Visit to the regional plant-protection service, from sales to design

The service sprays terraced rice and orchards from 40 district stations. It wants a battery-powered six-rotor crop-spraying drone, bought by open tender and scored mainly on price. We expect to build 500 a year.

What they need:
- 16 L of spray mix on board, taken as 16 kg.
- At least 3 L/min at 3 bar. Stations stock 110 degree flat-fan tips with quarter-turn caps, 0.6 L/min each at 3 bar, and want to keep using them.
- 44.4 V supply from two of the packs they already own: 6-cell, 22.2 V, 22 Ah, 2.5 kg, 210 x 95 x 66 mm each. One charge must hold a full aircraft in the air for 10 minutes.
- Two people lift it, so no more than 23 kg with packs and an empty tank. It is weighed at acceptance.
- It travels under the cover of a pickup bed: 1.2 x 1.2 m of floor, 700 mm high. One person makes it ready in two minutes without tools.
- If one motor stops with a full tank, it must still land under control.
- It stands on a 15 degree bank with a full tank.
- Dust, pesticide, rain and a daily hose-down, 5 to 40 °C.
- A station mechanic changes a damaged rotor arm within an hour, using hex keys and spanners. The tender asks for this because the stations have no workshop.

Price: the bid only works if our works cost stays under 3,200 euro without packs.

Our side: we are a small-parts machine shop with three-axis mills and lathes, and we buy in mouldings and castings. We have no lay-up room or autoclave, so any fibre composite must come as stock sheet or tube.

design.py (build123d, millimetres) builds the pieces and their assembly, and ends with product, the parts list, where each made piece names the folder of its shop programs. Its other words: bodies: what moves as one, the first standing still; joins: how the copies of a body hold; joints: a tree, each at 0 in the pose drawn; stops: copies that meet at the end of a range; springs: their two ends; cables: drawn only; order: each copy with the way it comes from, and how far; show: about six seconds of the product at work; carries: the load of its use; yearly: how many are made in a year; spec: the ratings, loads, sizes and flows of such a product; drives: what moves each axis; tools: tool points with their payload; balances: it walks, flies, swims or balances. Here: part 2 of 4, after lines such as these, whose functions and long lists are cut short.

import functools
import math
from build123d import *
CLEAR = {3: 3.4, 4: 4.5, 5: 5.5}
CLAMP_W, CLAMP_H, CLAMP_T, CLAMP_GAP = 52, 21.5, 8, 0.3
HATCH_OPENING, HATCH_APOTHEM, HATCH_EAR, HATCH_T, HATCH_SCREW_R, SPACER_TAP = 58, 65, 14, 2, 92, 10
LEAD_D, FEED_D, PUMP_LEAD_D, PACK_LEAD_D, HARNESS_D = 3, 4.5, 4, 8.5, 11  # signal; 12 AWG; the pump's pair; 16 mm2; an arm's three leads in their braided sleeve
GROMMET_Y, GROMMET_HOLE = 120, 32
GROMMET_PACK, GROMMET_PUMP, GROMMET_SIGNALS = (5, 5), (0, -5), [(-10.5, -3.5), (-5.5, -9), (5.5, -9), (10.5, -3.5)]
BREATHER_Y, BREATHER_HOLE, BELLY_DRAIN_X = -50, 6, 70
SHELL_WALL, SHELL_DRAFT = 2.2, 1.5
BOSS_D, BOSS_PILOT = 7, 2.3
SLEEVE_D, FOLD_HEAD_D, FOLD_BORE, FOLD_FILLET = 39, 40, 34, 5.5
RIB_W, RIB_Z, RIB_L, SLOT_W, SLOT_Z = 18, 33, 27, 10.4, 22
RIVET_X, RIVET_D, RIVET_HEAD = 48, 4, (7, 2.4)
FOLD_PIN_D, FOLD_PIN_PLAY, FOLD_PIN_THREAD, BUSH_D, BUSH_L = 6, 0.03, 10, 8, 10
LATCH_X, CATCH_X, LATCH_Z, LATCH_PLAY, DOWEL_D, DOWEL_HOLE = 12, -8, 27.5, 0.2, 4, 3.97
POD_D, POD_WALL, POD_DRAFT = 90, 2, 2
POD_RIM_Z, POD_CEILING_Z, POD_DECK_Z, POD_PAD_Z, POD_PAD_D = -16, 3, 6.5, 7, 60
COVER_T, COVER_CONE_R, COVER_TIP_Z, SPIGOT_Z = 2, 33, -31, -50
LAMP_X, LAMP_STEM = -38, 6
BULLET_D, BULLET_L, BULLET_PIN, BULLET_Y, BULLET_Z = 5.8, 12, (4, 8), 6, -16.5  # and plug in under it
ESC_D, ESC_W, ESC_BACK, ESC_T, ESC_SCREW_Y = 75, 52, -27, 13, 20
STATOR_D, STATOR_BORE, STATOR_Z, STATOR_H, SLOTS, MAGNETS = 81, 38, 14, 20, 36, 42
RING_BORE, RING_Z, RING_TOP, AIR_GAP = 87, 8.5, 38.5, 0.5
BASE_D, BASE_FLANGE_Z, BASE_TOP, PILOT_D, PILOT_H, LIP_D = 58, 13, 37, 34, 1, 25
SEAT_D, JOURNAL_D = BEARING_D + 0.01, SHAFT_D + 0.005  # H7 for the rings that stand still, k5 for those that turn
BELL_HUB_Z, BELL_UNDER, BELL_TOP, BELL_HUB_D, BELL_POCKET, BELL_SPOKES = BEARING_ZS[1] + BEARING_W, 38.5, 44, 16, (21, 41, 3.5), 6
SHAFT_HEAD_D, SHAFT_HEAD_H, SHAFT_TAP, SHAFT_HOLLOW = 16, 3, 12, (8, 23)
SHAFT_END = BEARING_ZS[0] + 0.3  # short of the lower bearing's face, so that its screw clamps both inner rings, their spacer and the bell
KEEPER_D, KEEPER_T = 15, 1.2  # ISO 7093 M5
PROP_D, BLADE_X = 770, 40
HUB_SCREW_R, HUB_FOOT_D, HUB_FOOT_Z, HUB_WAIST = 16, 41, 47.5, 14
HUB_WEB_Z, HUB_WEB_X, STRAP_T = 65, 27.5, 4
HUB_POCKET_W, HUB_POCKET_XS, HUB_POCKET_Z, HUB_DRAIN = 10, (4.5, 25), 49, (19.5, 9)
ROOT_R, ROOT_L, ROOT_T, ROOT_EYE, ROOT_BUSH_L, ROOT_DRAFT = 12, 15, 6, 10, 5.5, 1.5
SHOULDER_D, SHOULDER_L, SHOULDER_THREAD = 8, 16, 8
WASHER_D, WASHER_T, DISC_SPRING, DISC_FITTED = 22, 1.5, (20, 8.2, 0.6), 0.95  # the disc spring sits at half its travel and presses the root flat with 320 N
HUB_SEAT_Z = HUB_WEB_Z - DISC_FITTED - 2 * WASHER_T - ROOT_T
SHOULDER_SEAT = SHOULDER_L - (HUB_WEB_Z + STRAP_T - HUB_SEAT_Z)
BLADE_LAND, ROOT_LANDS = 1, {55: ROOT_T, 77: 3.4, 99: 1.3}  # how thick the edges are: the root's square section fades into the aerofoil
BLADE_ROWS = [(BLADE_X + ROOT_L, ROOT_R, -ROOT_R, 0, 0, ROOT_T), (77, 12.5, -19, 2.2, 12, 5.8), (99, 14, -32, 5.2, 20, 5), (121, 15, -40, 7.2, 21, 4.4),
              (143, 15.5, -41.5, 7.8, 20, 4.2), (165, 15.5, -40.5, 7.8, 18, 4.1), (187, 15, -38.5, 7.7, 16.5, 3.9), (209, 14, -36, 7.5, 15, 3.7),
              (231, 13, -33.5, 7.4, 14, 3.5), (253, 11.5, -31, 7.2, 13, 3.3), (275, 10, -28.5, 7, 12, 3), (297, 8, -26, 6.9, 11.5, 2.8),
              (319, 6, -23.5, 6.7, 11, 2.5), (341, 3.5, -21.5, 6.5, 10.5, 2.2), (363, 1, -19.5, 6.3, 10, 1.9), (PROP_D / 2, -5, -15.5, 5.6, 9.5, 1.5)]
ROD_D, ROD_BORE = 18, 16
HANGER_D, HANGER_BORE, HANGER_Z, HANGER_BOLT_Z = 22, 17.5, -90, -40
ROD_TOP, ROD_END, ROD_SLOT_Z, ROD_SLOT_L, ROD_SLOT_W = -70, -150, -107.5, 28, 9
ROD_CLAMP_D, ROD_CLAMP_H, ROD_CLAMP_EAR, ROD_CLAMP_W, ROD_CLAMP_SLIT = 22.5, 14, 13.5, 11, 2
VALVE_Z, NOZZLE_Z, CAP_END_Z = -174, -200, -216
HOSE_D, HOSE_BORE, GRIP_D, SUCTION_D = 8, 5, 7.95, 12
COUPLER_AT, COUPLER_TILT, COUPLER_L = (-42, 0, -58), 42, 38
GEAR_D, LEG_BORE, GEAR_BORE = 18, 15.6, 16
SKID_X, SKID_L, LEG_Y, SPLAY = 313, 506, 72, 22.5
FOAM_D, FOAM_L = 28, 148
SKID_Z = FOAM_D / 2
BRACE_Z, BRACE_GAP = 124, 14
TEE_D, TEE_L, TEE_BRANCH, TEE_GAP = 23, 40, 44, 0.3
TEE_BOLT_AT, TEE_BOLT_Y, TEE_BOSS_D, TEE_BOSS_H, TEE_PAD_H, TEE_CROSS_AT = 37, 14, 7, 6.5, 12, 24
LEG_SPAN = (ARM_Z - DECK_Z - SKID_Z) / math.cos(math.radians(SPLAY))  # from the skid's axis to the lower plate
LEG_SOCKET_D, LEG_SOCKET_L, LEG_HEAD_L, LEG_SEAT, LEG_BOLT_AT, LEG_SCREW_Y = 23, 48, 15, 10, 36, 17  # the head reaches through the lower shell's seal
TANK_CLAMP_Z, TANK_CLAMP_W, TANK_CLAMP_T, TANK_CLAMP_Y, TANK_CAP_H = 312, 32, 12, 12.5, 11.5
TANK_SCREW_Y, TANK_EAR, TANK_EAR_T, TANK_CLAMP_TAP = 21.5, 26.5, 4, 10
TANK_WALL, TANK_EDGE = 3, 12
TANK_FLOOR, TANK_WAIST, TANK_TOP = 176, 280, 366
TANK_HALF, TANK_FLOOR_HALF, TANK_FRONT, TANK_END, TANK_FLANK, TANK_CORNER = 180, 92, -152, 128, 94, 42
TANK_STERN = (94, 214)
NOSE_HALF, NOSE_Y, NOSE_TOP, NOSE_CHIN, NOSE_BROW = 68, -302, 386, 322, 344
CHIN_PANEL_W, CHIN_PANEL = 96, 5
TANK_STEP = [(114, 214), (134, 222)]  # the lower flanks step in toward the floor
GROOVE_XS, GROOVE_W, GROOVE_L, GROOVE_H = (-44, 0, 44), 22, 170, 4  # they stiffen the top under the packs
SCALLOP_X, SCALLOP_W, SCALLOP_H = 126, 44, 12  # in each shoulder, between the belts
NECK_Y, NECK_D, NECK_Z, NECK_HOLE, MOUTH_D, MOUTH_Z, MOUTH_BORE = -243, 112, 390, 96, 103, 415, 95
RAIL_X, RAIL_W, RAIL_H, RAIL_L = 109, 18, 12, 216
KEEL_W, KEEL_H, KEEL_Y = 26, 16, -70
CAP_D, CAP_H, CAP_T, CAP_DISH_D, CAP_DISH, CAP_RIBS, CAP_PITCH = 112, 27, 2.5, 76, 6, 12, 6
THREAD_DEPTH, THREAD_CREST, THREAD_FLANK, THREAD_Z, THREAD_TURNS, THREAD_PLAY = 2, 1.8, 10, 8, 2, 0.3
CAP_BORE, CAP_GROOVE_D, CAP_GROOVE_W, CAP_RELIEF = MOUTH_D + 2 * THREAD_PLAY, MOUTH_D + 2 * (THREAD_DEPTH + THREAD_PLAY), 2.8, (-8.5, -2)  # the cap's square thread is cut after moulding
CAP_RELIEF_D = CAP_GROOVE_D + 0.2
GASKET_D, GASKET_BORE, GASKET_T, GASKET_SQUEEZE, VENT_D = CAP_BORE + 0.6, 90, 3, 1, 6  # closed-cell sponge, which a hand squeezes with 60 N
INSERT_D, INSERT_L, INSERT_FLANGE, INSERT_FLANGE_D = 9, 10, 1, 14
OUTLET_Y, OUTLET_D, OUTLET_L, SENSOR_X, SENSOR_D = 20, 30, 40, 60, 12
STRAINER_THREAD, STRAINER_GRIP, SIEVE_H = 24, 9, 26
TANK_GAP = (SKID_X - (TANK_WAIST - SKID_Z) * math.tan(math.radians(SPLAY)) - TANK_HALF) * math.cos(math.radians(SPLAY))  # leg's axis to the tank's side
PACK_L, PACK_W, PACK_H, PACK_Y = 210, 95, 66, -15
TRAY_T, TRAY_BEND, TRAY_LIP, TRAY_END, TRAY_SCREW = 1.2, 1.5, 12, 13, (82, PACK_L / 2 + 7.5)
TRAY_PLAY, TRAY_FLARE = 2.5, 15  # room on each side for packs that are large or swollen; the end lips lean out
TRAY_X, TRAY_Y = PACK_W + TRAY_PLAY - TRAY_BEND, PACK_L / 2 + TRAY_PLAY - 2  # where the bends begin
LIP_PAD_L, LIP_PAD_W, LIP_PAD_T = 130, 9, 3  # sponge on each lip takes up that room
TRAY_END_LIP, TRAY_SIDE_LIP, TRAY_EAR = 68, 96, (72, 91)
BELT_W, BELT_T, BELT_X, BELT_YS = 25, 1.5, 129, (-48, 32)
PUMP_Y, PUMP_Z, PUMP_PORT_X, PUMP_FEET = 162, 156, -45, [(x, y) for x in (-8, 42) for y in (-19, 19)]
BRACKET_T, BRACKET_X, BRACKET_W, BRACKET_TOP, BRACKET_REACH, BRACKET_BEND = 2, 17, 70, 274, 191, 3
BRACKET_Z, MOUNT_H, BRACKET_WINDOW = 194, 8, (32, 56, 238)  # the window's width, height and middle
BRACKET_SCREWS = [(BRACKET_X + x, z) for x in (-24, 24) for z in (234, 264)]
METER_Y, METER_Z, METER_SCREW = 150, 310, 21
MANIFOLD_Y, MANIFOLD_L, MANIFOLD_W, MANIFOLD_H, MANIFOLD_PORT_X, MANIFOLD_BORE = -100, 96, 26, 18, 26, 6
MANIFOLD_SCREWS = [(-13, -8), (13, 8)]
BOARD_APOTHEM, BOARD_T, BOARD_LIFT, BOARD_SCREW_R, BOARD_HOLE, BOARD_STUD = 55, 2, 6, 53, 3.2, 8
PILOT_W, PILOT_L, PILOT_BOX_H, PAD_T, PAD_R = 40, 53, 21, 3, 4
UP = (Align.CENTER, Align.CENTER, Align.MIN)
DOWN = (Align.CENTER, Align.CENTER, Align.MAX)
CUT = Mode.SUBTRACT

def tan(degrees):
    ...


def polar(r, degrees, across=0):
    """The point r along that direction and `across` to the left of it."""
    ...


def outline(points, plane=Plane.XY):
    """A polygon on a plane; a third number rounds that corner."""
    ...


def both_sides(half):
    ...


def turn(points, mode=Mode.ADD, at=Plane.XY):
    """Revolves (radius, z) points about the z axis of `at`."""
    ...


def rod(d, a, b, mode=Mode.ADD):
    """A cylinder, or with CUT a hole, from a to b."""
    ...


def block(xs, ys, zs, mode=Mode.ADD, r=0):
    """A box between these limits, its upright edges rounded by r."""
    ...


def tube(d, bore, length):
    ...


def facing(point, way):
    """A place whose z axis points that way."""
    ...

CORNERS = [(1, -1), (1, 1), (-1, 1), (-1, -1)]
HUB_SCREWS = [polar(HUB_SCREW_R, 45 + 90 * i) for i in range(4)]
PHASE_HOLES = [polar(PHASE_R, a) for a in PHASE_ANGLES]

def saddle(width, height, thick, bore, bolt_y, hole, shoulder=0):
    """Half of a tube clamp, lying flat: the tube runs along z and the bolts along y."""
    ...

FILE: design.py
def shaft_profile():
    """The journals, a tighter land for the bell, and a head that takes the thrust and centres the hub."""
    r, low, hub, top = JOURNAL_D / 2, SHAFT_END, BELL_HUB_Z, BELL_TOP + SHAFT_HEAD_H
    return [(0, low), (r - 0.5, low), (r, low + 0.5), (r, hub), (r + 0.02, hub + 0.5), (r + 0.02, BELL_TOP), (SHAFT_HEAD_D / 2 - 0.02, BELL_TOP),
            (SHAFT_HEAD_D / 2 - 0.02, top - 0.5), (SHAFT_HEAD_D / 2 - 0.52, top), (0, top)]


def make_motor_shaft():
    with BuildPart() as p:
        turn(shaft_profile())
        rod(5, (0, 0, SHAFT_END), (0, 0, SHAFT_END + SHAFT_TAP), CUT)
        rod(SHAFT_HOLLOW[0], (0, 0, BELL_TOP + SHAFT_HEAD_H), (0, 0, BELL_TOP + SHAFT_HEAD_H - SHAFT_HOLLOW[1]), CUT)
    return p.part


# ================================================================ Folding propeller
def hub_bar(centre):
    """A waisted bar with an eye at each blade."""
    with BuildSketch(mode=Mode.PRIVATE) as sketch:
        Rectangle(2 * BLADE_X, HUB_WAIST)
        with Locations((-BLADE_X, 0), (BLADE_X, 0)):
            Circle(ROOT_R - 1)
        if centre:
            Circle(centre / 2)
        fillet([v for v in sketch.vertices() if abs(abs(v.Y) - HUB_WAIST / 2) < 1e-4], 5.5)
    return sketch.sketch


def hub_pockets():
    with BuildSketch(mode=Mode.PRIVATE) as sketch:
        with Locations(*[(way * sum(HUB_POCKET_XS) / 2, 0) for way in (-1, 1)]):
            RectangleRounded(HUB_POCKET_XS[1] - HUB_POCKET_XS[0], HUB_POCKET_W, 3.5)
    return sketch.sketch


def make_hub_yoke():
    with BuildPart() as p:
        extrude(Pos(0, 0, BELL_TOP) * hub_bar(HUB_FOOT_D), amount=HUB_FOOT_Z - BELL_TOP)
        extrude(Pos(0, 0, HUB_FOOT_Z) * hub_bar(0), amount=HUB_SEAT_Z - HUB_FOOT_Z)
        block((-HUB_WEB_X, HUB_WEB_X), (-HUB_WAIST / 2, HUB_WAIST / 2), (HUB_SEAT_Z, HUB_WEB_Z))  # its corners stop the folded blades
        rod(SHAFT_HEAD_D, (0, 0, BELL_TOP), (0, 0, BELL_TOP + SHAFT_HEAD_H + 0.2), CUT)
        rod(4, (0, 0, BELL_TOP), (0, 0, HUB_WEB_Z), CUT)
        for x in (-1, 1):
            rod(6, (x * BLADE_X, 0, BELL_TOP), (x * BLADE_X, 0, HUB_SEAT_Z), CUT)
            rod(SHOULDER_D, (x * BLADE_X, 0, HUB_SEAT_Z - SHOULDER_SEAT), (x * BLADE_X, 0, HUB_SEAT_Z), CUT)  # the bolt's shoulder takes the blade's pull, not its thread
            rod(HUB_DRAIN[1], (x * HUB_DRAIN[0], 0, BELL_TOP), (x * HUB_DRAIN[0], 0, HUB_POCKET_Z), CUT)
        extrude(Pos(0, 0, HUB_POCKET_Z) * hub_pockets(), amount=HUB_WEB_Z - HUB_POCKET_Z, mode=CUT)
        for x, y in HUB_SCREWS:
            rod(CLEAR[3], (x, y, BELL_TOP), (x, y, HUB_FOOT_Z), CUT)
    return p.part


def make_hub_strap():
    with BuildPart() as p:
        with BuildSketch():
            add(hub_bar(HUB_WAIST + 3))
            Circle(CLEAR[4] / 2, mode=CUT)
            with Locations((-BLADE_X, 0), (BLADE_X, 0)):
                Circle(SHOULDER_D / 2, mode=CUT)
            with Locations((-BLADE_X / 2, 0), (BLADE_X / 2, 0)):
                SlotOverall(20, 5, mode=CUT)
        extrude(amount=STRAP_T)
    return p.part


def blade_lines(row):
    """The camber line of one section, and its half thickness, from the leading to the trailing edge."""
    radius, lead, trail, height, angle, thick = row
    chord, camber, land = lead - trail, 0.035 * min(1, angle / 8), ROOT_LANDS.get(radius, BLADE_LAND)
    stations = [(0, 0), (0.08, 0.6), (0.3, 1), (0.55, 0.85), (0.8, 0.42), (1, 0)]
    return [(Vector(radius - BLADE_X, lead - s * chord, height - s * chord * tan(angle) + 4 * camber * chord * s * (1 - s)),
             Vector(0, 0, (land + (thick - land) * full) / 2), s) for s, full in stations]


def blade_section(row):
    """Both edges are drafted from the camber line."""
    line = blade_lines(row)
    run, nose, tail = [s for *_, s in line], line[0][0], line[-1][0]
    back = [Vector(0, (2 * s - 1) * line[0][1].Z * tan(ROOT_DRAFT), 0) for s in run]
    upper, lower = ([m + h * way + b for (m, h, _), b in zip(line, back)] for way in (1, -1))
    return Face(Wire([Edge.make_spline(upper, parameters=run), Edge.make_line(upper[-1], tail), Edge.make_line(tail, lower[-1]),
                      Edge.make_spline(lower[::-1], parameters=[1 - s for s in run[::-1]]), Edge.make_line(lower[0], nose), Edge.make_line(nose, upper[0])]))


@functools.cache
def make_blade_ccw():
    """About its bolt, reaching along x and leading with +y. The eye takes a bush."""
    edge = ROOT_R - ROOT_T / 2 * tan(ROOT_DRAFT)
    with BuildPart() as p:
        turn([(0, -ROOT_T / 2), (edge, -ROOT_T / 2), (ROOT_R, 0), (edge, ROOT_T / 2), (0, ROOT_T / 2)])
        extrude(outline(both_sides([(edge, -ROOT_T / 2), (ROOT_R, 0), (edge, ROOT_T / 2)]), Plane.YZ), amount=ROOT_L, dir=(1, 0, 0))
        loft([blade_section(row) for row in BLADE_ROWS])
        rod(ROOT_EYE, (0, 0, -ROOT_T), (0, 0, ROOT_T), CUT)
    return p.part


def make_blade_cw():
    with BuildPart() as p:
        add(mirror(make_blade_ccw(), Plane.XZ, mode=Mode.PRIVATE))
    return p.part


# ================================================================ Nozzle drop
def make_rod_hanger():
    """A rubber sleeve, so that the rod gives way when it meets the crop."""
    with BuildPart() as p:
        add(tube(HANGER_D, HANGER_BORE, COVER_TIP_Z - HANGER_Z))
        rod(CLEAR[3], (0, -HANGER_D, HANGER_BOLT_Z - HANGER_Z), (0, HANGER_D, HANGER_BOLT_Z - HANGER_Z), CUT)
    return p.part


def make_drop_rod():
    with BuildPart() as p:
        add(tube(ROD_D, ROD_BORE, ROD_TOP - ROD_END))
        with BuildSketch(Plane.YZ):  # the hose goes in here
            with Locations((0, ROD_SLOT_Z - ROD_END)):
                SlotOverall(ROD_SLOT_L, ROD_SLOT_W, rotation=90)
        extrude(amount=-ROD_D, mode=CUT)
    return p.part


def make_rod_clamp():
    """A slit collar that grips the rod's end and the nozzle's neck together."""
    with BuildPart() as p:
        with BuildSketch() as sketch:
            Circle(ROD_CLAMP_D / 2)
            Rectangle(ROD_CLAMP_EAR + 3.5, ROD_CLAMP_W, align=(Align.MIN, Align.CENTER))
            fillet([v for v in sketch.vertices() if abs(abs(v.Y) - ROD_CLAMP_W / 2) < 1e-4 and v.X < ROD_CLAMP_EAR], 1.6)
            Circle(ROD_D / 2, mode=CUT)
            Rectangle(ROD_CLAMP_D, ROD_CLAMP_SLIT, align=(Align.MIN, Align.CENTER), mode=CUT)
        extrude(amount=ROD_CLAMP_H / 2, both=True)
        rod(CLEAR[3], (ROD_CLAMP_EAR, 0, 0), (ROD_CLAMP_EAR, -ROD_D, 0), CUT)
        rod(3, (ROD_CLAMP_EAR, 0, 0), (ROD_CLAMP_EAR, ROD_D, 0), CUT)
    return p.part


# ================================================================ Landing gear
def gear_tube(length, holes, bore=GEAR_BORE):
    with BuildPart() as p:
        add(tube(GEAR_D, bore, length))
        for z, way in holes:
            rod(3.1, Vector(0, 0, z) - Vector(way) * GEAR_D, Vector(0, 0, z) + Vector(way) * GEAR_D, CUT)
    return p.part


def along_leg(z):
    """How far up the leg, from the skid's axis, that height lies."""
    return (z - SKID_Z) / math.cos(math.radians(SPLAY))


LEG_L = LEG_SPAN - LEG_SEAT - GEAR_D / 2
BRACE_L = 2 * (SKID_X - (BRACE_Z - SKID_Z) * tan(SPLAY) - BRACE_GAP)
# Cross holes as (distance along the tube, direction)
LEG_HOLES = [(z - GEAR_D / 2, way) for z, way in ((TEE_CROSS_AT, (1, 0, 0)), (along_leg(BRACE_Z), (0, 1, 0)), (LEG_SPAN - LEG_BOLT_AT, (0, 1, 0)))]
SKID_HOLES = [(SKID_L / 2 + y, (1, 0, 0)) for y in (-LEG_Y, LEG_Y)]
BRACE_HOLES = [(z, (1, 0, 0)) for z in (TEE_CROSS_AT - BRACE_GAP, BRACE_L + BRACE_GAP - TEE_CROSS_AT)]


def make_leg():
    return gear_tube(LEG_L, LEG_HOLES, LEG_BORE)


def make_skid():
    return gear_tube(SKID_L, SKID_HOLES)


def make_crossbar():
    return gear_tube(BRACE_L, BRACE_HOLES)


def make_skid_foam():
    return tube(FOAM_D, GEAR_D, FOAM_L)


def make_leg_socket():
    """z runs up the leg; the top is cut to lie on the lower plate."""
    top = Plane.XY.rotated((0, SPLAY, 0))
    with BuildPart() as p:
        with BuildSketch(Plane.XY.offset(-LEG_HEAD_L)):
            SlotOverall(2 * LEG_SCREW_Y + 14, LEG_SOCKET_D + 1, rotation=90)
        extrude(amount=2 * LEG_HEAD_L)
        rod(LEG_SOCKET_D, (0, 0, -LEG_SOCKET_L), (0, 0, -LEG_HEAD_L))
        split(bisect_by=top, keep=Keep.BOTTOM)
        r = GEAR_D / 2 + 0.05
        turn([(0, -LEG_SOCKET_L), (r + 0.5, -LEG_SOCKET_L), (r, 0.5 - LEG_SOCKET_L), (r, -LEG_SEAT), (0, -LEG_SEAT)], CUT)
        rod(3.1, (0, -GEAR_D, -LEG_BOLT_AT), (0, GEAR_D, -LEG_BOLT_AT), CUT)
        for y in (-LEG_SCREW_Y, LEG_SCREW_Y):
            rod(4, (0, y, 0), Vector(0, y, 0) - top.z_dir * 2 * LEG_HEAD_L, CUT)
    return p.part


def tee_bolts(angle):
    return [polar(TEE_BOLT_AT, angle, y) for y in (-TEE_BOLT_Y, TEE_BOLT_Y)]


def tee_pads(angle):
    """A cross bolt goes through each of the two tubes."""
    return [(0, 0), polar(TEE_CROSS_AT, angle)]


def tee_form(angle):
    """Half a tee from outside: the through sleeve lies along x and the branch leaves at that angle."""
    r, cone = TEE_D / 2, 1.5
    with BuildPart(mode=Mode.PRIVATE) as p:
        turn([(0, -TEE_L / 2), (r, -TEE_L / 2), (r, TEE_L / 2), (0, TEE_L / 2)], at=Plane((0, 0, 0), (0, 0, -1), (1, 0, 0)))
        turn([(0, 0), (r - 0.2, 0), (r - 0.2, TEE_BRANCH), (0, TEE_BRANCH)], at=Plane((0, 0, 0), (0, 0, -1), (*polar(1, angle), 0)))
        for a, end in ((0, TEE_L / 2), (180, TEE_L / 2), (angle, TEE_BRANCH)):  # draft on the three ends
            with Locations(Rot(0, 0, a) * Pos(end, 0, 0) * Rot(0, -cone, 0)):
                Box(2, TEE_D + 1, 2 * TEE_D, align=(Align.MIN, Align.CENTER, Align.CENTER), mode=CUT)
        with BuildSketch():
            with Locations(polar(TEE_BOLT_AT, angle)):
                SlotCenterToCenter(2 * TEE_BOLT_Y, TEE_BOSS_D, rotation=angle + 90)
        extrude(amount=TEE_BOSS_H, taper=cone)
        for x, y in tee_pads(angle):
            turn([(0, 0), (TEE_BOSS_D / 2 + 0.4, 0), (TEE_BOSS_D / 2, TEE_PAD_H), (0, TEE_PAD_H)], at=Plane((x, y, 0)))
        split(bisect_by=Plane.XY.offset(TEE_GAP), keep=Keep.TOP)
    return p.part


def tee_half(angle, pilot):
    """Of the two holes at the branch's mouth one is clear, and one takes the screw from the other half."""
    with BuildPart() as p:
        add(tee_form(angle))
        rod(GEAR_D, (-TEE_L, 0, 0), (TEE_L, 0, 0), CUT)
        rod(GEAR_D + 0.004, (0, 0, 0), (*polar(2 * TEE_BRANCH, angle), 0), CUT)
        for i, (x, y) in enumerate(tee_bolts(angle) + tee_pads(angle)):
            rod(BOSS_PILOT if i == pilot else CLEAR[3], (x, y, 0), (x, y, TEE_PAD_H), CUT)
    return p.part


def make_skid_tee():
    return tee_half(90, 1)


def make_brace_tee_a():
    return tee_half(90 + SPLAY, 1)


def make_brace_tee_b():
    with BuildPart() as p:
        add(mirror(tee_half(90 + SPLAY, 0), Plane.YZ, mode=Mode.PRIVATE))
    return p.part


def make_tank_saddle():
    """Its ears are screwed to the tank. The clamp's own screws end in the saddle, so that no plastic lies in the grip on the leg."""
    high, half = TANK_GAP - INSERT_FLANGE, TANK_CLAMP_W / 2
    with BuildPart() as p:
        with BuildSketch():
            add(outline(both_sides([(half, CLAMP_GAP), (half, high - TANK_EAR_T, 1.8), (TANK_EAR, high - TANK_EAR_T, 1), (TANK_EAR, high)])))
            Circle(GEAR_D / 2, mode=CUT)
        extrude(amount=TANK_CLAMP_T)
        for way in (-1, 1):
            rod(3, (way * TANK_CLAMP_Y, 0, TANK_CLAMP_T / 2), (way * TANK_CLAMP_Y, CLAMP_GAP + TANK_CLAMP_TAP, TANK_CLAMP_T / 2), CUT)
            rod(CLEAR[4], (way * TANK_SCREW_Y, 0, TANK_CLAMP_T / 2), (way * TANK_SCREW_Y, high, TANK_CLAMP_T / 2), CUT)
    return p.part


def make_tank_clamp():
    return saddle(TANK_CLAMP_W, TANK_CAP_H, TANK_CLAMP_T, GEAR_D, TANK_CLAMP_Y, CLEAR[3], 1)


# ================================================================ Tank
@functools.cache
def tank_form():
    """The tank's outside: a belly whose upper sides lie along the legs, a nose with the filler, and two rails for the packs."""
    shoulder = TANK_HALF - (TANK_TOP - TANK_WAIST) * tan(SPLAY)
    wide, stern = TANK_HALF + 10, (TANK_END - TANK_STERN[0]) / (TANK_STERN[1] - TANK_FLOOR)
    with BuildPart() as belly:
        extrude(outline(both_sides([(TANK_FLOOR_HALF, TANK_FLOOR), *TANK_STEP, (TANK_HALF, TANK_WAIST), (shoulder, TANK_TOP)]), Plane.XZ), amount=wide, both=True)
        extrude(outline([(TANK_FRONT, 0), (TANK_STERN[0] - TANK_FLOOR * stern, 0), (TANK_END, TANK_STERN[1]), (TANK_END, MOUTH_Z), (TANK_FRONT, MOUTH_Z)], Plane.YZ),
                amount=wide, both=True, mode=Mode.INTERSECT)
        corner = [(wide - 80 * tan(TANK_CORNER), TANK_FLANK + 70), (wide, TANK_FLANK - 10)]
        extrude(outline(both_sides([(x, -y) for x, y in corner] + corner[::-1])), amount=MOUTH_Z, mode=Mode.INTERSECT)
        fillet(belly.edges(), TANK_EDGE)
    chin = [(NOSE_Y, NOSE_CHIN), (TANK_FRONT - 8, TANK_FLOOR + 4)]
    with BuildPart() as nose:
        extrude(outline([(TANK_FRONT + 22, TANK_FLOOR + 4), (TANK_FRONT + 40, TANK_WAIST), (TANK_FRONT + 40, TANK_TOP - 14), (TANK_FRONT - 6, NOSE_TOP), (NECK_Y + 10, NOSE_TOP),
                         (NOSE_Y + 16, NOSE_BROW + 3), (NOSE_Y, NOSE_BROW), *chin], Plane.YZ), amount=NOSE_HALF, both=True)
        fillet(nose.edges(), TANK_EDGE - 4)
        down = Vector(0, *chin[1]) - Vector(0, *chin[0])
        with BuildSketch(Plane(Vector(0, *chin[0]) + down * 0.7, (1, 0, 0), (0, down.Z, -down.Y))):
            RectangleRounded(CHIN_PANEL_W, down.length * 1.24, 12)
        extrude(amount=-CHIN_PANEL, taper=50, mode=CUT)
    with BuildPart() as rail:
        with BuildSketch(Plane.XY.offset(TANK_TOP - RAIL_H)):
            RectangleRounded(RAIL_W + 2, RAIL_L, 8)
        extrude(amount=2 * RAIL_H, taper=4)
        fillet(rail.faces().sort_by(Axis.Z)[-1].edges(), 6)
    with BuildPart() as keel:
        extrude(outline([(x, z, 5) for x, z in both_sides([(KEEL_W / 2 + 6, TANK_FLOOR - KEEL_H), (KEEL_W / 2 - 3, TANK_FLOOR + KEEL_H)])], Plane.XZ.offset(-KEEL_Y)), amount=-NOSE_Y / 2)
    with BuildPart() as hollows:
        with BuildSketch(Plane.XY.offset(TANK_TOP)):
            with Locations(*[(x, PACK_Y + 10) for x in GROOVE_XS]):
                RectangleRounded(GROOVE_W, GROOVE_L, 8)
        extrude(amount=-GROOVE_H, taper=40)
        with BuildSketch(Plane.XY.offset(TANK_TOP)):
            with Locations(*[(way * (SCALLOP_X + SCALLOP_W), sum(BELT_YS) / 2) for way in (-1, 1)]):
                RectangleRounded(2 * SCALLOP_W, SCALLOP_W, 14)
        extrude(amount=-SCALLOP_H, taper=30)
    with BuildPart() as p:
        add(belly.part)
        add(hollows.part, mode=CUT)
        add(nose.part)
        turn([(0, NOSE_CHIN + 8), (NECK_D / 2, NOSE_CHIN + 8), (NECK_D / 2, NECK_Z, 4.5), (0, NECK_Z)], at=Plane((0, NECK_Y, 0)))
        with Locations((-RAIL_X, PACK_Y), (RAIL_X, PACK_Y)):
            add(rail.part)
        add(keel.part, mode=CUT)
    return p.part


SIDES = [Location(), Rot(0, 0, 180)]
LEGS = [side * Pos(SKID_X, y, SKID_Z) * Rot(0, -SPLAY, 0) for side in SIDES for y in (-LEG_Y, LEG_Y)]  # z up each leg, x outward
# Where the blind inserts sit on the tank's skin, z outward
CLAMP_SEATS = [leg * facing((-TANK_GAP, y, along_leg(TANK_CLAMP_Z)), (1, 0, 0)) for leg in LEGS for y in (-TANK_SCREW_Y, TANK_SCREW_Y)]
TRAY_SEATS = [Pos(sx * TRAY_SCREW[0], PACK_Y + sy * TRAY_SCREW[1], TANK_TOP) for sx, sy in CORNERS]
BELT_SEATS = [Pos(sx * BELT_X, y, TANK_TOP) for y in BELT_YS for sx in (-1, 1)]
BRACKET_SEATS = [facing((x, TANK_END, z), (0, 1, 0)) for x, z in BRACKET_SCREWS]
METER_SEATS = [facing((PUMP_PORT_X + x, TANK_END, METER_Z), (0, 1, 0)) for x in (-METER_SCREW, METER_SCREW)]
TANK_SEATS = CLAMP_SEATS + TRAY_SEATS + BELT_SEATS + BRACKET_SEATS + METER_SEATS
OUTLET_SEAT, SENSOR_SEAT = (Pos(x, OUTLET_Y, TANK_FLOOR) for x in (PUMP_PORT_X, SENSOR_X))


def make_tank():
    """The room for 16 L first, then the outside round it."""
    with BuildPart() as p:
        Box(2000, 2000, 2000)
        add(offset(tank_form(), -TANK_WALL, mode=Mode.PRIVATE), mode=CUT)
        add(tank_form(), mode=Mode.INTERSECT)
        rod(NECK_HOLE, (0, NECK_Y, NECK_Z - 2 * TANK_WALL), (0, NECK_Y, NECK_Z), CUT)
        for seats, d in ((TANK_SEATS, INSERT_D), ([OUTLET_SEAT], OUTLET_D), ([SENSOR_SEAT], SENSOR_D)):
            with Locations(*seats):
                Cylinder(d / 2, 3 * TANK_WALL, mode=CUT)
    return p.part


NECK_H, NECK_FLANGE_D, SIEVE_Z = MOUTH_Z - NECK_Z, MOUTH_D + 2 * THREAD_DEPTH + 0.2, 0.4


def neck_profile():
    """A threaded ring that is spin-welded to the tank."""
    spigot, bore = NECK_HOLE / 2 - 0.05, MOUTH_BORE / 2
    return [(spigot - 2.4, -TANK_WALL), (spigot - 0.1, -TANK_WALL), (spigot, 0), (NECK_FLANGE_D / 2, 0), (NECK_FLANGE_D / 2, 1.4), (MOUTH_D / 2, 1.8), (MOUTH_D / 2, NECK_H - 0.5), (MOUTH_D / 2 - 0.5, NECK_H),
            (bore, NECK_H), (bore - 0.25, SIEVE_Z), (spigot - 2.3, SIEVE_Z)]


def thread_turn(crest, width, z, flank=0, lean=0):
    """One turn of the filler's thread: a ridge whose crest has that radius and width, beginning at height z. The crest may lean, for draft."""
    deep = THREAD_DEPTH + 0.4
    foot, half = crest - deep, width / 2 + deep * tan(flank)
    with BuildPart(mode=Mode.PRIVATE) as p:
        with BuildLine():
            Helix(CAP_PITCH, CAP_PITCH, crest, (0, 0, z))
        sweep(outline([(foot, z - half), (crest + lean, z - width / 2), (crest, z + width / 2), (foot, z + half)], Plane.XZ), is_frenet=True)
    return p.part


@functools.cache
def make_filler_neck():
    with BuildPart() as p:
        turn(neck_profile())
        for i in range(THREAD_TURNS):
            add(thread_turn(MOUTH_D / 2 + THREAD_DEPTH, THREAD_CREST, THREAD_Z + i * CAP_PITCH, THREAD_FLANK, 0.05))
    return p.part


CAP_CEILING = GASKET_T - GASKET_SQUEEZE
CAP_TOP = CAP_CEILING + CAP_T
# Where the cap's groove begins, below its rim; it lies so high that its lower flank bears under the neck's thread
CAP_GROOVE_Z = THREAD_Z - NECK_H - 2 * CAP_PITCH + (CAP_GROOVE_W - THREAD_CREST) / 2 - (THREAD_DEPTH - THREAD_PLAY) * tan(THREAD_FLANK) - 0.03


def cap_form():
    """z = 0 is the tank's mouth."""
    r, dish, rim = CAP_D / 2, CAP_DISH_D / 2, CAP_TOP - CAP_H
    with BuildPart(mode=Mode.PRIVATE) as p:
        turn([(0, rim), (r + 0.3, rim), (r - 0.2, CAP_TOP, 4), (dish, CAP_TOP, 3), (dish - 4, CAP_TOP - CAP_DISH, 2), (0, CAP_TOP - CAP_DISH)])
        with BuildSketch(Plane.XY.offset(rim)):
            with PolarLocations(r + 0.2, CAP_RIBS):
                RectangleRounded(3, 5, 1)
        extrude(amount=CAP_H - 7, taper=1)
    return p.part


def cap_room():
    dish, rim = CAP_DISH_D / 2, CAP_TOP - CAP_H
    with BuildPart(mode=Mode.PRIVATE) as p:
        turn([(0, rim), (CAP_BORE / 2 + CAP_H * tan(0.65), rim), (CAP_BORE / 2, CAP_CEILING), (dish + 1.4, CAP_CEILING), (dish - 2.6, CAP_CEILING - CAP_DISH, 3), (0, CAP_CEILING - CAP_DISH)])
        rod(VENT_D, (0, 0, rim), (0, 0, CAP_TOP - CAP_DISH))  # for the relief valve
    return p.part


def make_filler_cap():
    with BuildPart() as p:
        add(cap_form())
        add(cap_room(), mode=CUT)
        turn([(r, z) for r, heights in ((CAP_BORE / 2 - 1, CAP_RELIEF), (CAP_RELIEF_D / 2, CAP_RELIEF[::-1])) for z in heights], CUT)
        for i in range(THREAD_TURNS + 2):
            add(thread_turn(CAP_GROOVE_D / 2, CAP_GROOVE_W, CAP_GROOVE_Z + i * CAP_PITCH), mode=CUT)
    return p.part


def make_cap_gasket():
    return tube(GASKET_D, GASKET_BORE, GASKET_T)


def tray_sketch():
    """The floor, with an ear for a screw at each corner."""
    with BuildSketch(mode=Mode.PRIVATE) as sketch:
        tip = PACK_L / 2 + TRAY_END
        corner = [(TRAY_X, TRAY_SIDE_LIP), (TRAY_EAR[1], TRAY_SIDE_LIP, 1.5), (TRAY_EAR[1], tip, 4), (TRAY_EAR[0], tip, 4), (TRAY_EAR[0], TRAY_Y - 3, 1.5),
                  (TRAY_END_LIP, TRAY_Y - 3, 1.5), (TRAY_END_LIP, TRAY_Y)]
        right = [(x, -y, *r) for x, y, *r in corner[::-1]] + corner
        add(outline(right + [(-x, -y, *r) for x, y, *r in right]))
        with GridLocations(PACK_W - 8, PACK_L / 2 - 8, 2, 2):
            RectangleRounded(PACK_W - 24, PACK_L / 2 - 26, 10, mode=CUT)
        with GridLocations(2 * TRAY_SCREW[0], 2 * TRAY_SCREW[1], 2, 2):
            Circle(CLEAR[4] / 2, mode=CUT)
    return sketch.sketch


TRAY_LIPS = {a: (TRAY_Y, TRAY_END_LIP, TRAY_FLARE) if a % 180 else (TRAY_X, TRAY_SIDE_LIP, 0) for a in range(0, 360, 90)}


def lip_tip(start, flare):
    """The inner edge of a lip's end, as (outward, up)."""
    return Vector(start, TRAY_T + TRAY_BEND) + Vector(polar(TRAY_LIP - TRAY_BEND, 90 - flare, -TRAY_BEND))


def on_lip(a):
    """The seat of a lip's pad, z inward."""
    start, _, flare = TRAY_LIPS[a]
    out, up, _ = lip_tip(start, flare) - Vector(polar(LIP_PAD_W / 2 + 1, 90 - flare))
    return Rot(0, 0, a) * Pos(out, 0, up) * Rot(0, flare - 90, 0) * Rot(0, 0, 90)


def make_pack_tray():
    with BuildPart() as p:
        extrude(tray_sketch(), amount=TRAY_T)
        for a, (start, half, flare) in TRAY_LIPS.items():  # they keep the packs from sliding
            tip, out = lip_tip(start, flare), Vector(polar(1, -flare))
            back, knee = tip + out * TRAY_T, tan(45 - flare / 2)
            extrude(outline([(start - 1, 0), (start + (TRAY_BEND + TRAY_T) * knee, 0, TRAY_BEND + TRAY_T), (back.X, back.Y), (tip.X, tip.Y), (start + TRAY_BEND * knee, TRAY_T, TRAY_BEND),
                             (start - 1, TRAY_T)], Plane.XZ.rotated((0, 0, a))), amount=half, both=True)
    return p.part


def make_lip_pad():
    with BuildPart() as p:
        block((-LIP_PAD_L / 2, LIP_PAD_L / 2), (-LIP_PAD_W / 2, LIP_PAD_W / 2), (0, LIP_PAD_T), r=PAD_R)
    return p.part


BRACKET_Y = TANK_END + INSERT_FLANGE


def make_pump_bracket():
    """An angle on the tank's tail."""
    y, z, t = BRACKET_Y, BRACKET_Z, BRACKET_T
    with BuildPart() as p:
        extrude(outline([(y, BRACKET_TOP), (y, z - t, BRACKET_BEND + t), (BRACKET_REACH, z - t), (BRACKET_REACH, z), (y + t, z, BRACKET_BEND), (y + t, BRACKET_TOP)],
                        Plane.YZ.offset(BRACKET_X)), amount=BRACKET_W / 2, both=True)
        for x, high in BRACKET_SCREWS:
            rod(CLEAR[4], (x, y, high), (x, y + t, high), CUT)
        with BuildSketch(Plane.XZ.offset(-y)):
            with Locations((BRACKET_X, BRACKET_WINDOW[2])):
                RectangleRounded(*BRACKET_WINDOW[:2], 8)
        extrude(amount=-t, mode=CUT)
        for x, across in PUMP_FEET:
            rod(CLEAR[4], (x, PUMP_Y + across, z - t), (x, PUMP_Y + across, z), CUT)
    return p.part

# The manifold's ports as (place, way out): the six arms in turn, then the inlet
MANIFOLD_PORTS = [((MANIFOLD_L / 2, 0), (1, 0)), ((MANIFOLD_PORT_X, MANIFOLD_W / 2), (0, 1)), ((-MANIFOLD_PORT_X, MANIFOLD_W / 2), (0, 1)), ((-MANIFOLD_L / 2, 0), (-1, 0)),
                  ((-MANIFOLD_PORT_X, -MANIFOLD_W / 2), (0, -1)), ((MANIFOLD_PORT_X, -MANIFOLD_W / 2), (0, -1)), ((0, MANIFOLD_W / 2), (0, 1))]
PORT_DEPTH = 7


def make_manifold():
    """One inlet and six outlets, tapped M10 x 1 for push-in fittings."""
    with BuildPart() as p:
        Box(MANIFOLD_L, MANIFOLD_W, MANIFOLD_H)
        rod(MANIFOLD_BORE, (-MANIFOLD_L / 2, 0, 0), (MANIFOLD_L / 2, 0, 0), CUT)
        for at, way in MANIFOLD_PORTS:
            rod(10, at, Vector(at) - Vector(way) * PORT_DEPTH, CUT)
            rod(9, at, Vector(at) - Vector(way) * MANIFOLD_W / 2, CUT)
        for x, y in MANIFOLD_SCREWS:
            rod(CLEAR[3], (x, y, -MANIFOLD_H), (x, y, MANIFOLD_H), CUT)
    return p.part


# ================================================================ Standard parts
def hex_socket(flats, top, depth):
    with BuildSketch(Plane.XY.offset(top), mode=Mode.PRIVATE) as sketch:
        RegularPolygon(flats / 2, 6, major_radius=False)
    extrude(sketch.sketch, amount=-depth, mode=CUT)


def shank(d, length):
    return [(0, -length), (0.38 * d, -length), (d / 2, 0.12 * d - length)]


@functools.cache
def cap_screw(d, length):
    """ISO 4762"""
    r = {3: 2.75, 4: 3.5}[d]
    with BuildPart() as p:
        turn([*shank(d, length), (d / 2, 0), (r, 0), (r, 0.9 * d), (0.9 * r, d), (0, d)])
        hex_socket({3: 2.5, 4: 3}[d], d, 0.55 * d)
    return p.part


@functools.cache
def button_screw(d, length):
    """ISO 7380"""
    r, h = 0.95 * d, 0.55 * d
    with BuildPart() as p:
        turn([*shank(d, length), (d / 2, 0), (r, 0), (r, 0.15 * h), (0.8 * r, 0.65 * h), (0.45 * r, h), (0, h)])
        hex_socket({3: 2, 4: 2.5, 5: 3}[d], h, 0.6 * h)
    return p.part


@functools.cache
def sunk_screw(d, length):
    """ISO 10642"""
    with BuildPart() as p:
        turn([*shank(d, length), (d / 2, -0.62 * d), (1.12 * d, 0), (0, 0)])
        hex_socket(2.5, 0, 1.7)
    return p.part


@functools.cache
def tapping_screw(length):
    """2.9 mm, pan head"""
    with BuildPart() as p:
        turn([(0, -length), (0.3, -length), (1.45, 2.3 - length), (1.45, 0), (2.75, 0), (2.75, 1.4), (1.8, 2.4), (0, 2.4)])
        for turned in (0, 90):
            with Locations(Pos(0, 0, 2.4) * Rot(0, 0, turned)):
                Box(3, 0.7, 2.4, mode=CUT)
    return p.part


@functools.cache
def lock_nut(d):
    """ISO 10511"""
    flats, body, high = {3: (5.5, 2.4, 4), 5: (8, 4.7, 6.2)}[d]
    with BuildPart() as p:
        with BuildSketch():
            RegularPolygon(flats / 2, 6, major_radius=False)
        extrude(amount=body)
        turn([(0, body), (0.47 * flats, body), (0.4 * flats, high), (0, high)])
        rod(d, (0, 0, 0), (0, 0, high), CUT)
    return p.part


def make_dowel():
    with BuildPart() as p:
        turn([(0, 0), (1.6, 0), (DOWEL_D / 2, 0.4), (DOWEL_D / 2, RIB_W - 0.4), (1.6, RIB_W), (0, RIB_W)])
    return p.part


def make_fold_pin():
    """ISO 7379 shoulder screw. The washer under its head keeps the shoulder short of the nut."""
    r = (FOLD_PIN_D - FOLD_PIN_PLAY) / 2
    with BuildPart() as p:
        turn([*shank(5, FOLD_HEAD_D + FOLD_PIN_THREAD), (2.5, -FOLD_HEAD_D), (r - 0.3, -FOLD_HEAD_D), (r, 0.3 - FOLD_HEAD_D), (r, 0), (5, 0), (5, 4), (4.5, 4.5), (0, 4.5)])
        hex_socket(3, 4.5, 2.5)
    return p.part


def rivet_grip(bore):
    return math.ceil(SLEEVE_D - bore + 0.8) / 2


def rivet(grip):
    """A blind rivet as set, drawn solid"""
    r, (d, high) = RIVET_D / 2, RIVET_HEAD
    head = [(r, 0), (d / 2, 0), (0.4 * d, 0.55 * high), (0.22 * d, 0.88 * high), (0, high)]
    with BuildPart() as p:
        turn([*[(x, -grip - z) for x, z in head[::-1]], *head])
    return p.part


def make_tab_insert():
    with BuildPart() as p:
        Cylinder(2, 3, align=DOWN)
        Cylinder(1.5, 3, align=DOWN, mode=CUT)
    return p.part


def hex_spacer(length):
    """M3, tapped at both ends"""
    with BuildPart() as p:
        with BuildSketch():
            RegularPolygon(2.75, 6, major_radius=False)
        extrude(amount=length)
        for z in (0, length - SPACER_TAP):
            rod(3, (0, 0, z), (0, 0, z + SPACER_TAP), CUT)
    return p.part


def make_board_spacer():
    with BuildPart() as p:
        with BuildSketch():
            RegularPolygon(2.75, 6, major_radius=False)
        extrude(amount=BOARD_LIFT)
        rod(3, (0, 0, -BOARD_STUD), (0, 0, 0))
        rod(3, (0, 0, 1), (0, 0, BOARD_LIFT), CUT)
    return p.part


def lead_bush(hole, leads):
    """A grommet for leads of (place, diameter), slit to each so that it goes on behind their plugs. Its stem is squeezed in the hole. The slits are left out"""
    r = hole / 2 + 0.2
    with BuildPart() as p:
        turn([(0, -3.5), (r - 0.4, -3.5), (r, -3), (r, 0), (r + 0.7, 0), (r + 0.7, 1), (0, 1)])
        for (x, y), d in leads:
            rod(d + 0.1, (x, y, -3.5), (x, y, 1), CUT)
    return p.part


def make_breather():
    """A membrane vent that snaps into the hatch, so that the barometer feels the air outside."""
    r = BREATHER_HOLE / 2 + 0.02
    with BuildPart() as p:
        turn([(1.5, -HATCH_T - 2), (r - 0.6, -HATCH_T - 2), (r, -HATCH_T), (r, 0), (6, 0), (6, 3, 1), (1.5, 3)])
    return p.part


def make_phase_plug():
    """A bullet in its sleeve; the pin points to -z."""
    with BuildPart() as p:
        turn([(0, -BULLET_PIN[1]), (BULLET_PIN[0] / 2 + 0.01, -BULLET_PIN[1], 1), (BULLET_PIN[0] / 2 + 0.01, 0), (BULLET_D / 2, 0), (BULLET_D / 2, BULLET_L), (0, BULLET_L)])
    return p.part


def make_disc_spring():
    d, bore, thick = DISC_SPRING
    with BuildPart() as p:
        turn([(d / 2, 0), (d / 2, thick), (bore / 2, DISC_FITTED), (bore / 2, DISC_FITTED - thick)])
    return p.part


def make_blade_bolt():
    with BuildPart() as p:
        r = SHOULDER_D / 2 - 0.02
        turn([*shank(6, SHOULDER_L + SHOULDER_THREAD), (3, -SHOULDER_L), (r, -SHOULDER_L), (r, 0), (6.5, 0), (6.5, 2.4), (5.7, 3.2), (0, 3.2)])
        hex_socket(4, 3.2, 2.5)
    return p.part


def make_tank_insert():
    with BuildPart() as p:
        turn([(0, -INSERT_L), (INSERT_D / 2 - 0.5, -INSERT_L), (INSERT_D / 2, 1 - INSERT_L), (INSERT_D / 2, 0), (INSERT_FLANGE_D / 2, 0), (INSERT_FLANGE_D / 2, INSERT_FLANGE), (2, INSERT_FLANGE),
              (2, 1.2 - INSERT_L), (0, 1.2 - INSERT_L)])
    return p.part


def make_skid_plug():
    with BuildPart() as p:
        turn([(0, 1), (GEAR_BORE / 2 - 1.5, 1), (GEAR_BORE / 2 - 1.5, -11), (GEAR_BORE / 2 - 0.3, -11), (GEAR_BORE / 2 + 0.3, -9), (GEAR_BORE / 2 + 0.3, 0), (GEAR_D / 2, 0), (GEAR_D / 2, 3, 1.5), (0, 3)])
    return p.part


GROMMET_LEADS = [((way * GROMMET_PACK[0], GROMMET_PACK[1]), PACK_LEAD_D) for way in (-1, 1)] + [(GROMMET_PUMP, PUMP_LEAD_D)] + [(place, LEAD_D) for place in GROMMET_SIGNALS]


def make_grommet():
    """Closes on each of the seven leads that leave the body. Its slits are left out"""
    r, top = GROMMET_HOLE / 2 + 0.15, SHELL_WALL + 2
    with BuildPart() as p:
        turn([(0, -2), (r + 3, -2, 1.5), (r + 3, 0), (r, 0), (r, SHELL_WALL), (r + 2, SHELL_WALL), (r + 2, top, 1.5), (0, top)])
        for (x, y), d in GROMMET_LEADS:
            rod(d + 0.1, (x, y, -2), (x, y, top), CUT)
    return p.part


def beside(d):
    """From a tube's axis to the hose or the bundle of leads that is tied to it."""
    return (d + HOSE_D) / 2 + 0.3


def cable_tie(d, width=3.6):
    """Round a tube along x, and a hose under it."""
    with BuildPart() as p:
        with BuildSketch(Plane.YZ):
            for more, mode in ((1, Mode.ADD), (0, CUT)):
                big, small = d / 2 + more, HOSE_D / 2 + 0.3 + more
                lean = math.degrees(math.asin((big - small) / beside(d)))
                with BuildLine():
                    over, under = CenterArc((0, 0), big, -lean, 180 + 2 * lean), CenterArc((0, -beside(d)), small, 180 + lean, 180 - 2 * lean)
                    Line(over @ 1, under @ 0)
                    Line(under @ 1, over @ 0)
                make_face(mode=mode)
        extrude(amount=width / 2, both=True)
        block((-width / 2 - 0.7, width / 2 + 0.7), (-2.5, 2.5), (-beside(d) - 9, -beside(d) - 4.6))
    return p.part


# ================================================================ Bought units
def make_stator():
    """Spoked carrier, back iron, teeth and coils."""
    back = BASE_D / 2 + 1
    with BuildPart() as p:
        with BuildSketch(Plane.XY.offset(STATOR_Z)):
            Circle(back)
            Circle(STATOR_BORE / 2, mode=CUT)
            with PolarLocations((STATOR_BORE / 2 + back) / 2 - 0.5, 12, start_angle=15):
                Rectangle(5.5, 9, mode=CUT)
            with PolarLocations(STATOR_D / 2 - 0.7, SLOTS):
                Rectangle(1.2, 5.6)
            with PolarLocations((back + STATOR_D / 2) / 2 - 0.7, SLOTS):
                Rectangle(STATOR_D / 2 - back, 2.6)
        extrude(amount=STATOR_H)
        with BuildSketch(Plane.XY.offset(STATOR_Z - 3.5)):
            with PolarLocations((back + STATOR_D / 2) / 2 - 0.5, SLOTS):
                Rectangle(8.5, 4.9)
        extrude(amount=STATOR_H + 7)
    return p.part


def make_magnet_ring():
    face = STATOR_D / 2 + AIR_GAP
    with BuildPart() as p:
        with Locations((0, 0, RING_Z)):
            add(tube(POD_D, RING_BORE, RING_TOP - RING_Z))
        with BuildSketch(Plane.XY.offset(STATOR_Z)):
            with PolarLocations(face, MAGNETS):
                Rectangle(RING_BORE / 2 - face + 0.1, 5, align=(Align.MIN, Align.CENTER))
        extrude(amount=STATOR_H)
    return p.part


ESC_SEAT_Z = POD_PAD_Z - 14.5


def make_speed_controller():
    """Potted on an aluminium plate, which lies against the pod's deck, with the sockets for the motor underneath."""
    low = POD_CEILING_Z - ESC_T
    with BuildPart() as p:
        rod(ESC_D, (0, 0, low), (0, 0, POD_CEILING_Z))
        block((ESC_BACK, ESC_D), (-ESC_W / 2, ESC_W / 2), (low, POD_CEILING_Z), Mode.INTERSECT, 4)
        rod(KEEPER_D, (0, 0, POD_CEILING_Z - 3), (0, 0, POD_CEILING_Z), CUT)
        block((-13, 13), (BULLET_Y - BULLET_PIN[1] - 3, BULLET_Y), (BULLET_Z - 4, low), r=1.5)
        for x, _ in PHASE_HOLES:
            rod(BULLET_PIN[0], (x, BULLET_Y, BULLET_Z), (x, BULLET_Y - BULLET_PIN[1] - 0.5, BULLET_Z), CUT)
        for y in (-ESC_SCREW_Y, ESC_SCREW_Y):
            rod(CLEAR[3], (0, y, low), (0, y, POD_CEILING_Z), CUT)
            rod(6.5, (0, y, low), (0, y, ESC_SEAT_Z), CUT)
    return p.part


def make_arm_lamp():
    with BuildPart() as p:
        block((-5, 4.5), (-9, 9), (-9.5, 0), r=3)
        fillet(p.faces().sort_by(Axis.Z)[0].edges(), 2)
        rod(LAMP_STEM, (0, 0, 0), (0, 0, COVER_T))
    return p.part


INLET_Z, BAYONET_Z = ROD_END + 12, NOZZLE_Z + 6


def make_nozzle_body():
    """A push-in neck, the anti-drip valve under its ribbed nut at the side, and the bayonet end."""
    side = Plane((0, 0, VALVE_Z), (0, 0, -1), (1, 0, 0))
    with BuildPart() as p:
        turn([(0, INLET_Z), (ROD_BORE / 2 - 0.5, INLET_Z), (ROD_BORE / 2 - 0.05, INLET_Z - 1), (ROD_BORE / 2 - 0.05, ROD_END), (ROD_D / 2, ROD_END), (ROD_D / 2, ROD_END - 10),
              (10, ROD_END - 10), (10, NOZZLE_Z + 12), (8.5, NOZZLE_Z + 12), (8.5, NOZZLE_Z), (0, NOZZLE_Z)])
        turn([(0, 0), (9, 0), (9, 11), (12.5, 11), (12.5, 16), (15, 16), (15, 30, 2), (8.5, 30), (8.5, 41, 2), (0, 41)], at=side)
        with BuildSketch(side.offset(16)):
            with PolarLocations(15, 8):
                Circle(1.6)
        extrude(amount=11)
        rod(4, (-12, 0, BAYONET_Z), (12, 0, BAYONET_Z))
        rod(GRIP_D, (0, 0, INLET_Z), (0, 0, INLET_Z - 12), CUT)
        rod(HOSE_BORE, (0, 0, INLET_Z), (0, 0, NOZZLE_Z), CUT)
    return p.part


def make_nozzle_cap():
    top = NOZZLE_Z + 11
    with BuildPart() as p:
        with BuildSketch(Plane.YZ):
            add(outline(both_sides([(13, top - 4), (19, top - 9), (18, CAP_END_Z + 4), (7, CAP_END_Z + 1)])))
        extrude(amount=1.5, both=True)
        turn([(0, top), (13.5, top, 1), (13.5, NOZZLE_Z - 4, 6), (8.5, CAP_END_Z, 1), (0, CAP_END_Z)])
        rod(17, (0, 0, top), (0, 0, NOZZLE_Z - 3), CUT)
        rod(10.2, (0, 0, top), (0, 0, CAP_END_Z), CUT)
        rod(4, (-12.2, 0, BAYONET_Z), (12.2, 0, BAYONET_Z), CUT)
    return p.part


def make_fan_tip():
    with BuildPart() as p:
        turn([(2.5, NOZZLE_Z), (7.5, NOZZLE_Z), (7.5, NOZZLE_Z - 3), (5, NOZZLE_Z - 3), (5, CAP_END_Z - 1), (0.6, CAP_END_Z - 1), (0.6, CAP_END_Z + 2), (2.5, CAP_END_Z + 4)])
        block((-0.5, 0.5), (-6, 6), (CAP_END_Z - 1, CAP_END_Z + 0.5), CUT)
    return p.part


def make_hose_coupler():
    end = COUPLER_L / 2 - 2.5
    half = [(5.4, 3), (7, 6), (7, end)]
    with BuildPart() as p:
        turn([(GRIP_D / 2, end), (GRIP_D / 2, -end), *[(r, -z) for r, z in half[::-1]], *half])
    return p.part


def make_coupler_collet():
    return tube(13, HOSE_D + 0.2, 2.5)


def make_drop_hose():
    """From the coupler, through the rod's slot, down into the nozzle."""
    way = Vector(math.cos(math.radians(COUPLER_TILT)), 0, -math.sin(math.radians(COUPLER_TILT)))
    start = Vector(COUPLER_AT) + way * 3
    with BuildPart() as p:
        with BuildLine():
            FilletPolyline(start, start + way * 24.5, (0, 0, INLET_Z + 10), (0, 0, INLET_Z - 12), radius=30)
        with BuildSketch(Plane(start, z_dir=way)):
            Circle(HOSE_D / 2)
            Circle(HOSE_BORE / 2, mode=CUT)
        sweep()
    return p.part


FITTING_L = 16


def make_push_fitting():
    with BuildPart() as p:
        with BuildSketch():
            RegularPolygon(7, 6, major_radius=False)
        extrude(amount=6)
        turn([(0, -6), (5, -6), (5, 0), (6.8, 0), (6.8, FITTING_L - 3), (5, FITTING_L - 3), (5, FITTING_L - 2), (6.5, FITTING_L - 2), (6.5, FITTING_L), (0, FITTING_L)])
        rod(HOSE_D, (0, 0, 4), (0, 0, FITTING_L), CUT)
        rod(MANIFOLD_BORE, (0, 0, -6), (0, 0, 4), CUT)
    return p.part


OUTLET_Z, OUTLET_REACH = PUMP_Z - TANK_FLOOR, 36


def make_tank_outlet():
    """A strainer housing that is spin-welded to the floor, open from below, with a push-in port in its side."""
    r = OUTLET_D / 2
    with BuildPart() as p:
        turn([(0, TANK_WALL), (r, TANK_WALL), (r, 0), (r + 6, 0), (r + 6, -3), (r, -3), (r, -OUTLET_L), (0, -OUTLET_L)])
        rod(19, (0, 0, OUTLET_Z), (0, OUTLET_REACH, OUTLET_Z))
        rod(STRAINER_THREAD - 2, (0, 0, -OUTLET_L), (0, 0, TANK_WALL), CUT)
        rod(STRAINER_THREAD, (0, 0, -OUTLET_L), (0, 0, STRAINER_GRIP + 2 - OUTLET_L), CUT)
        rod(SUCTION_D - 3, (0, 0, OUTLET_Z), (0, OUTLET_REACH, OUTLET_Z), CUT)
        rod(SUCTION_D, (0, OUTLET_REACH - 15, OUTLET_Z), (0, OUTLET_REACH, OUTLET_Z), CUT)
    return p.part


def make_strainer():
    """The drain plug with its basket. Liquid enters at the top and leaves through the mesh, so the dirt comes out with the plug."""
    r, basket, top = STRAINER_THREAD / 2, STRAINER_THREAD / 2 - 3.5, OUTLET_L - 1
    with BuildPart() as p:
        turn([(0, -3), (OUTLET_D / 2 + 1, -3), (OUTLET_D / 2 + 1, 0), (r, 0), (r, STRAINER_GRIP), (basket, STRAINER_GRIP), (basket, top - 3), (r - 1.05, top - 3),
              (r - 1.05, top - 0.5), (r - 1.55, top), (basket - 1.5, top), (basket - 1.5, 0), (0, 0)])
        block((-OUTLET_D / 2, OUTLET_D / 2), (-2, 2), (-11, -3), r=1.5)
        for a in (0, 60, 120):
            with Locations(Pos(0, 0, STRAINER_GRIP + 2) * Rot(0, 0, a + 30)):
                Box(OUTLET_D, 5, top - STRAINER_GRIP - 7, align=UP, mode=CUT)
    return p.part


def make_filler_sieve():
    """Lies on the ledge in the neck and lifts out. Its mesh is left out"""
    rim, r = MOUTH_BORE / 2 - 0.35, NECK_HOLE / 2 - 3
    with BuildPart() as p:
        turn([(0, -SIEVE_H), (r - 12, -SIEVE_H), (r, -2), (r, SIEVE_Z), (rim, SIEVE_Z), (rim, SIEVE_Z + 1.5), (r - 1, SIEVE_Z + 1.5), (r - 1, -2), (r - 12.6, 1 - SIEVE_H), (0, 1 - SIEVE_H)])
        with BuildSketch(Plane.XY.offset(-SIEVE_H)):
            with PolarLocations(r - 17, 8):
                Rectangle(28, 9)
        extrude(amount=SIEVE_H - 3, mode=CUT)
    return p.part


def make_relief_valve():
    """Lets air in as the tank empties and out as it warms, and keeps splashes in."""
    r = VENT_D / 2 + 0.3
    with BuildPart() as p:
        turn([(1.5, -CAP_T - 3), (r - 0.5, -CAP_T - 3), (r + 1, -CAP_T), (r, -CAP_T), (r, 0), (7, 0), (7, 2.5, 1.5), (1.5, 2.5)])
    return p.part


def make_level_sensor():
    with BuildPart() as p:
        turn([(0, 14), (SENSOR_D / 2, 8), (SENSOR_D / 2, 0), (13, 0), (13, -3), (8, -3), (8, -16, 2), (0, -16)])
    return p.part


PUMP_FOOT_Z, PUMP_INLET, PUMP_OUTLET = BRACKET_Z - BRACKET_T - MOUNT_H - PUMP_Z, 42, 42


def make_pump():
    """Diaphragm head with its bypass valve, wobble-plate housing and the shroud of its outrunner, along x."""
    x = PUMP_PORT_X
    with BuildPart() as p:
        extrude(outline([(y, z, 9) for y, z in both_sides([(26, -26), (26, 26)])], Plane.YZ.offset(x)), amount=17, both=True)
        turn([(0, x + 17), (25, x + 17), (25, 0), (24, 0), (24, 52), (0, 52)], at=Plane((0, 0, 0), (0, 0, -1), (1, 0, 0)))
        block((-15, 49), (-25, 25), (PUMP_FOOT_Z - 8, PUMP_FOOT_Z), r=5)
        rod(19, (x, 0, 0), (x, -PUMP_INLET, 0))
        rod(16, (x, 0, 8), (x - 30, 0, 8))
        rod(15, (x, 0, 0), (x, 0, PUMP_OUTLET))
        rod(38.6, (24, 0, 0), (52, 0, 0), CUT)
        rod(5.05, (-20, 0, 0), (24, 0, 0), CUT)
        rod(8, (x, 4, 0), (x, -PUMP_INLET, 0), CUT)
        rod(6, (x, 0, 0), (x, 0, PUMP_OUTLET), CUT)
        rod(SUCTION_D, (x, 15 - PUMP_INLET, 0), (x, -PUMP_INLET, 0), CUT)
        rod(HOSE_D, (x, 0, PUMP_OUTLET - 12), (x, 0, PUMP_OUTLET), CUT)
        for fx, fy in PUMP_FEET:
            rod(4, (fx, fy, PUMP_FOOT_Z - 7), (fx, fy, PUMP_FOOT_Z), CUT)
    return p.part


def make_pump_rotor():
    with BuildPart() as p:
        turn([(0, -19.9), (2.5, -19.9), (2.5, 24.1), (19, 24.1), (19, 54, 2), (0, 54)], at=Plane((0, 0, 0), (0, 0, -1), (1, 0, 0)))
        for i in range(5):
            y, z = polar(11.5, 72 * i)
            rod(8, (48, y, z), (54, y, z), CUT)
    return p.part


def make_pump_mount():
    with BuildPart() as p:
        turn([(0, -6), (2, -6), (2, 0), (5, 0), (5, MOUNT_H), (2, MOUNT_H), (2, MOUNT_H - 5), (0, MOUNT_H - 5)])
    return p.part


METER_L = 64


def make_flowmeter():
    """Upright, with its foot toward the tank."""
    foot = BRACKET_Y - METER_Y
    with BuildPart() as p:
        rod(15, (0, 0, -METER_L / 2), (0, 0, METER_L / 2))
        rod(32, (0, foot, 0), (0, 12, 0))
        block((-METER_SCREW - 6, METER_SCREW + 6), (foot, foot + 3), (-7, 7))
        rod(6, (0, 0, -METER_L / 2), (0, 0, METER_L / 2), CUT)
        for way in (-1, 1):
            rod(HOSE_D, (0, 0, way * (METER_L / 2 - 12)), (0, 0, way * METER_L / 2), CUT)
            rod(CLEAR[4], (way * METER_SCREW, foot, 0), (way * METER_SCREW, foot + 3, 0), CUT)
    return p.part


PLUG_W, PLUG_H, PLUG_IN, PLUG_OUT, PLUG_Z, PLUG_POLE = 36, 17, 12, 28, 26, 8.5
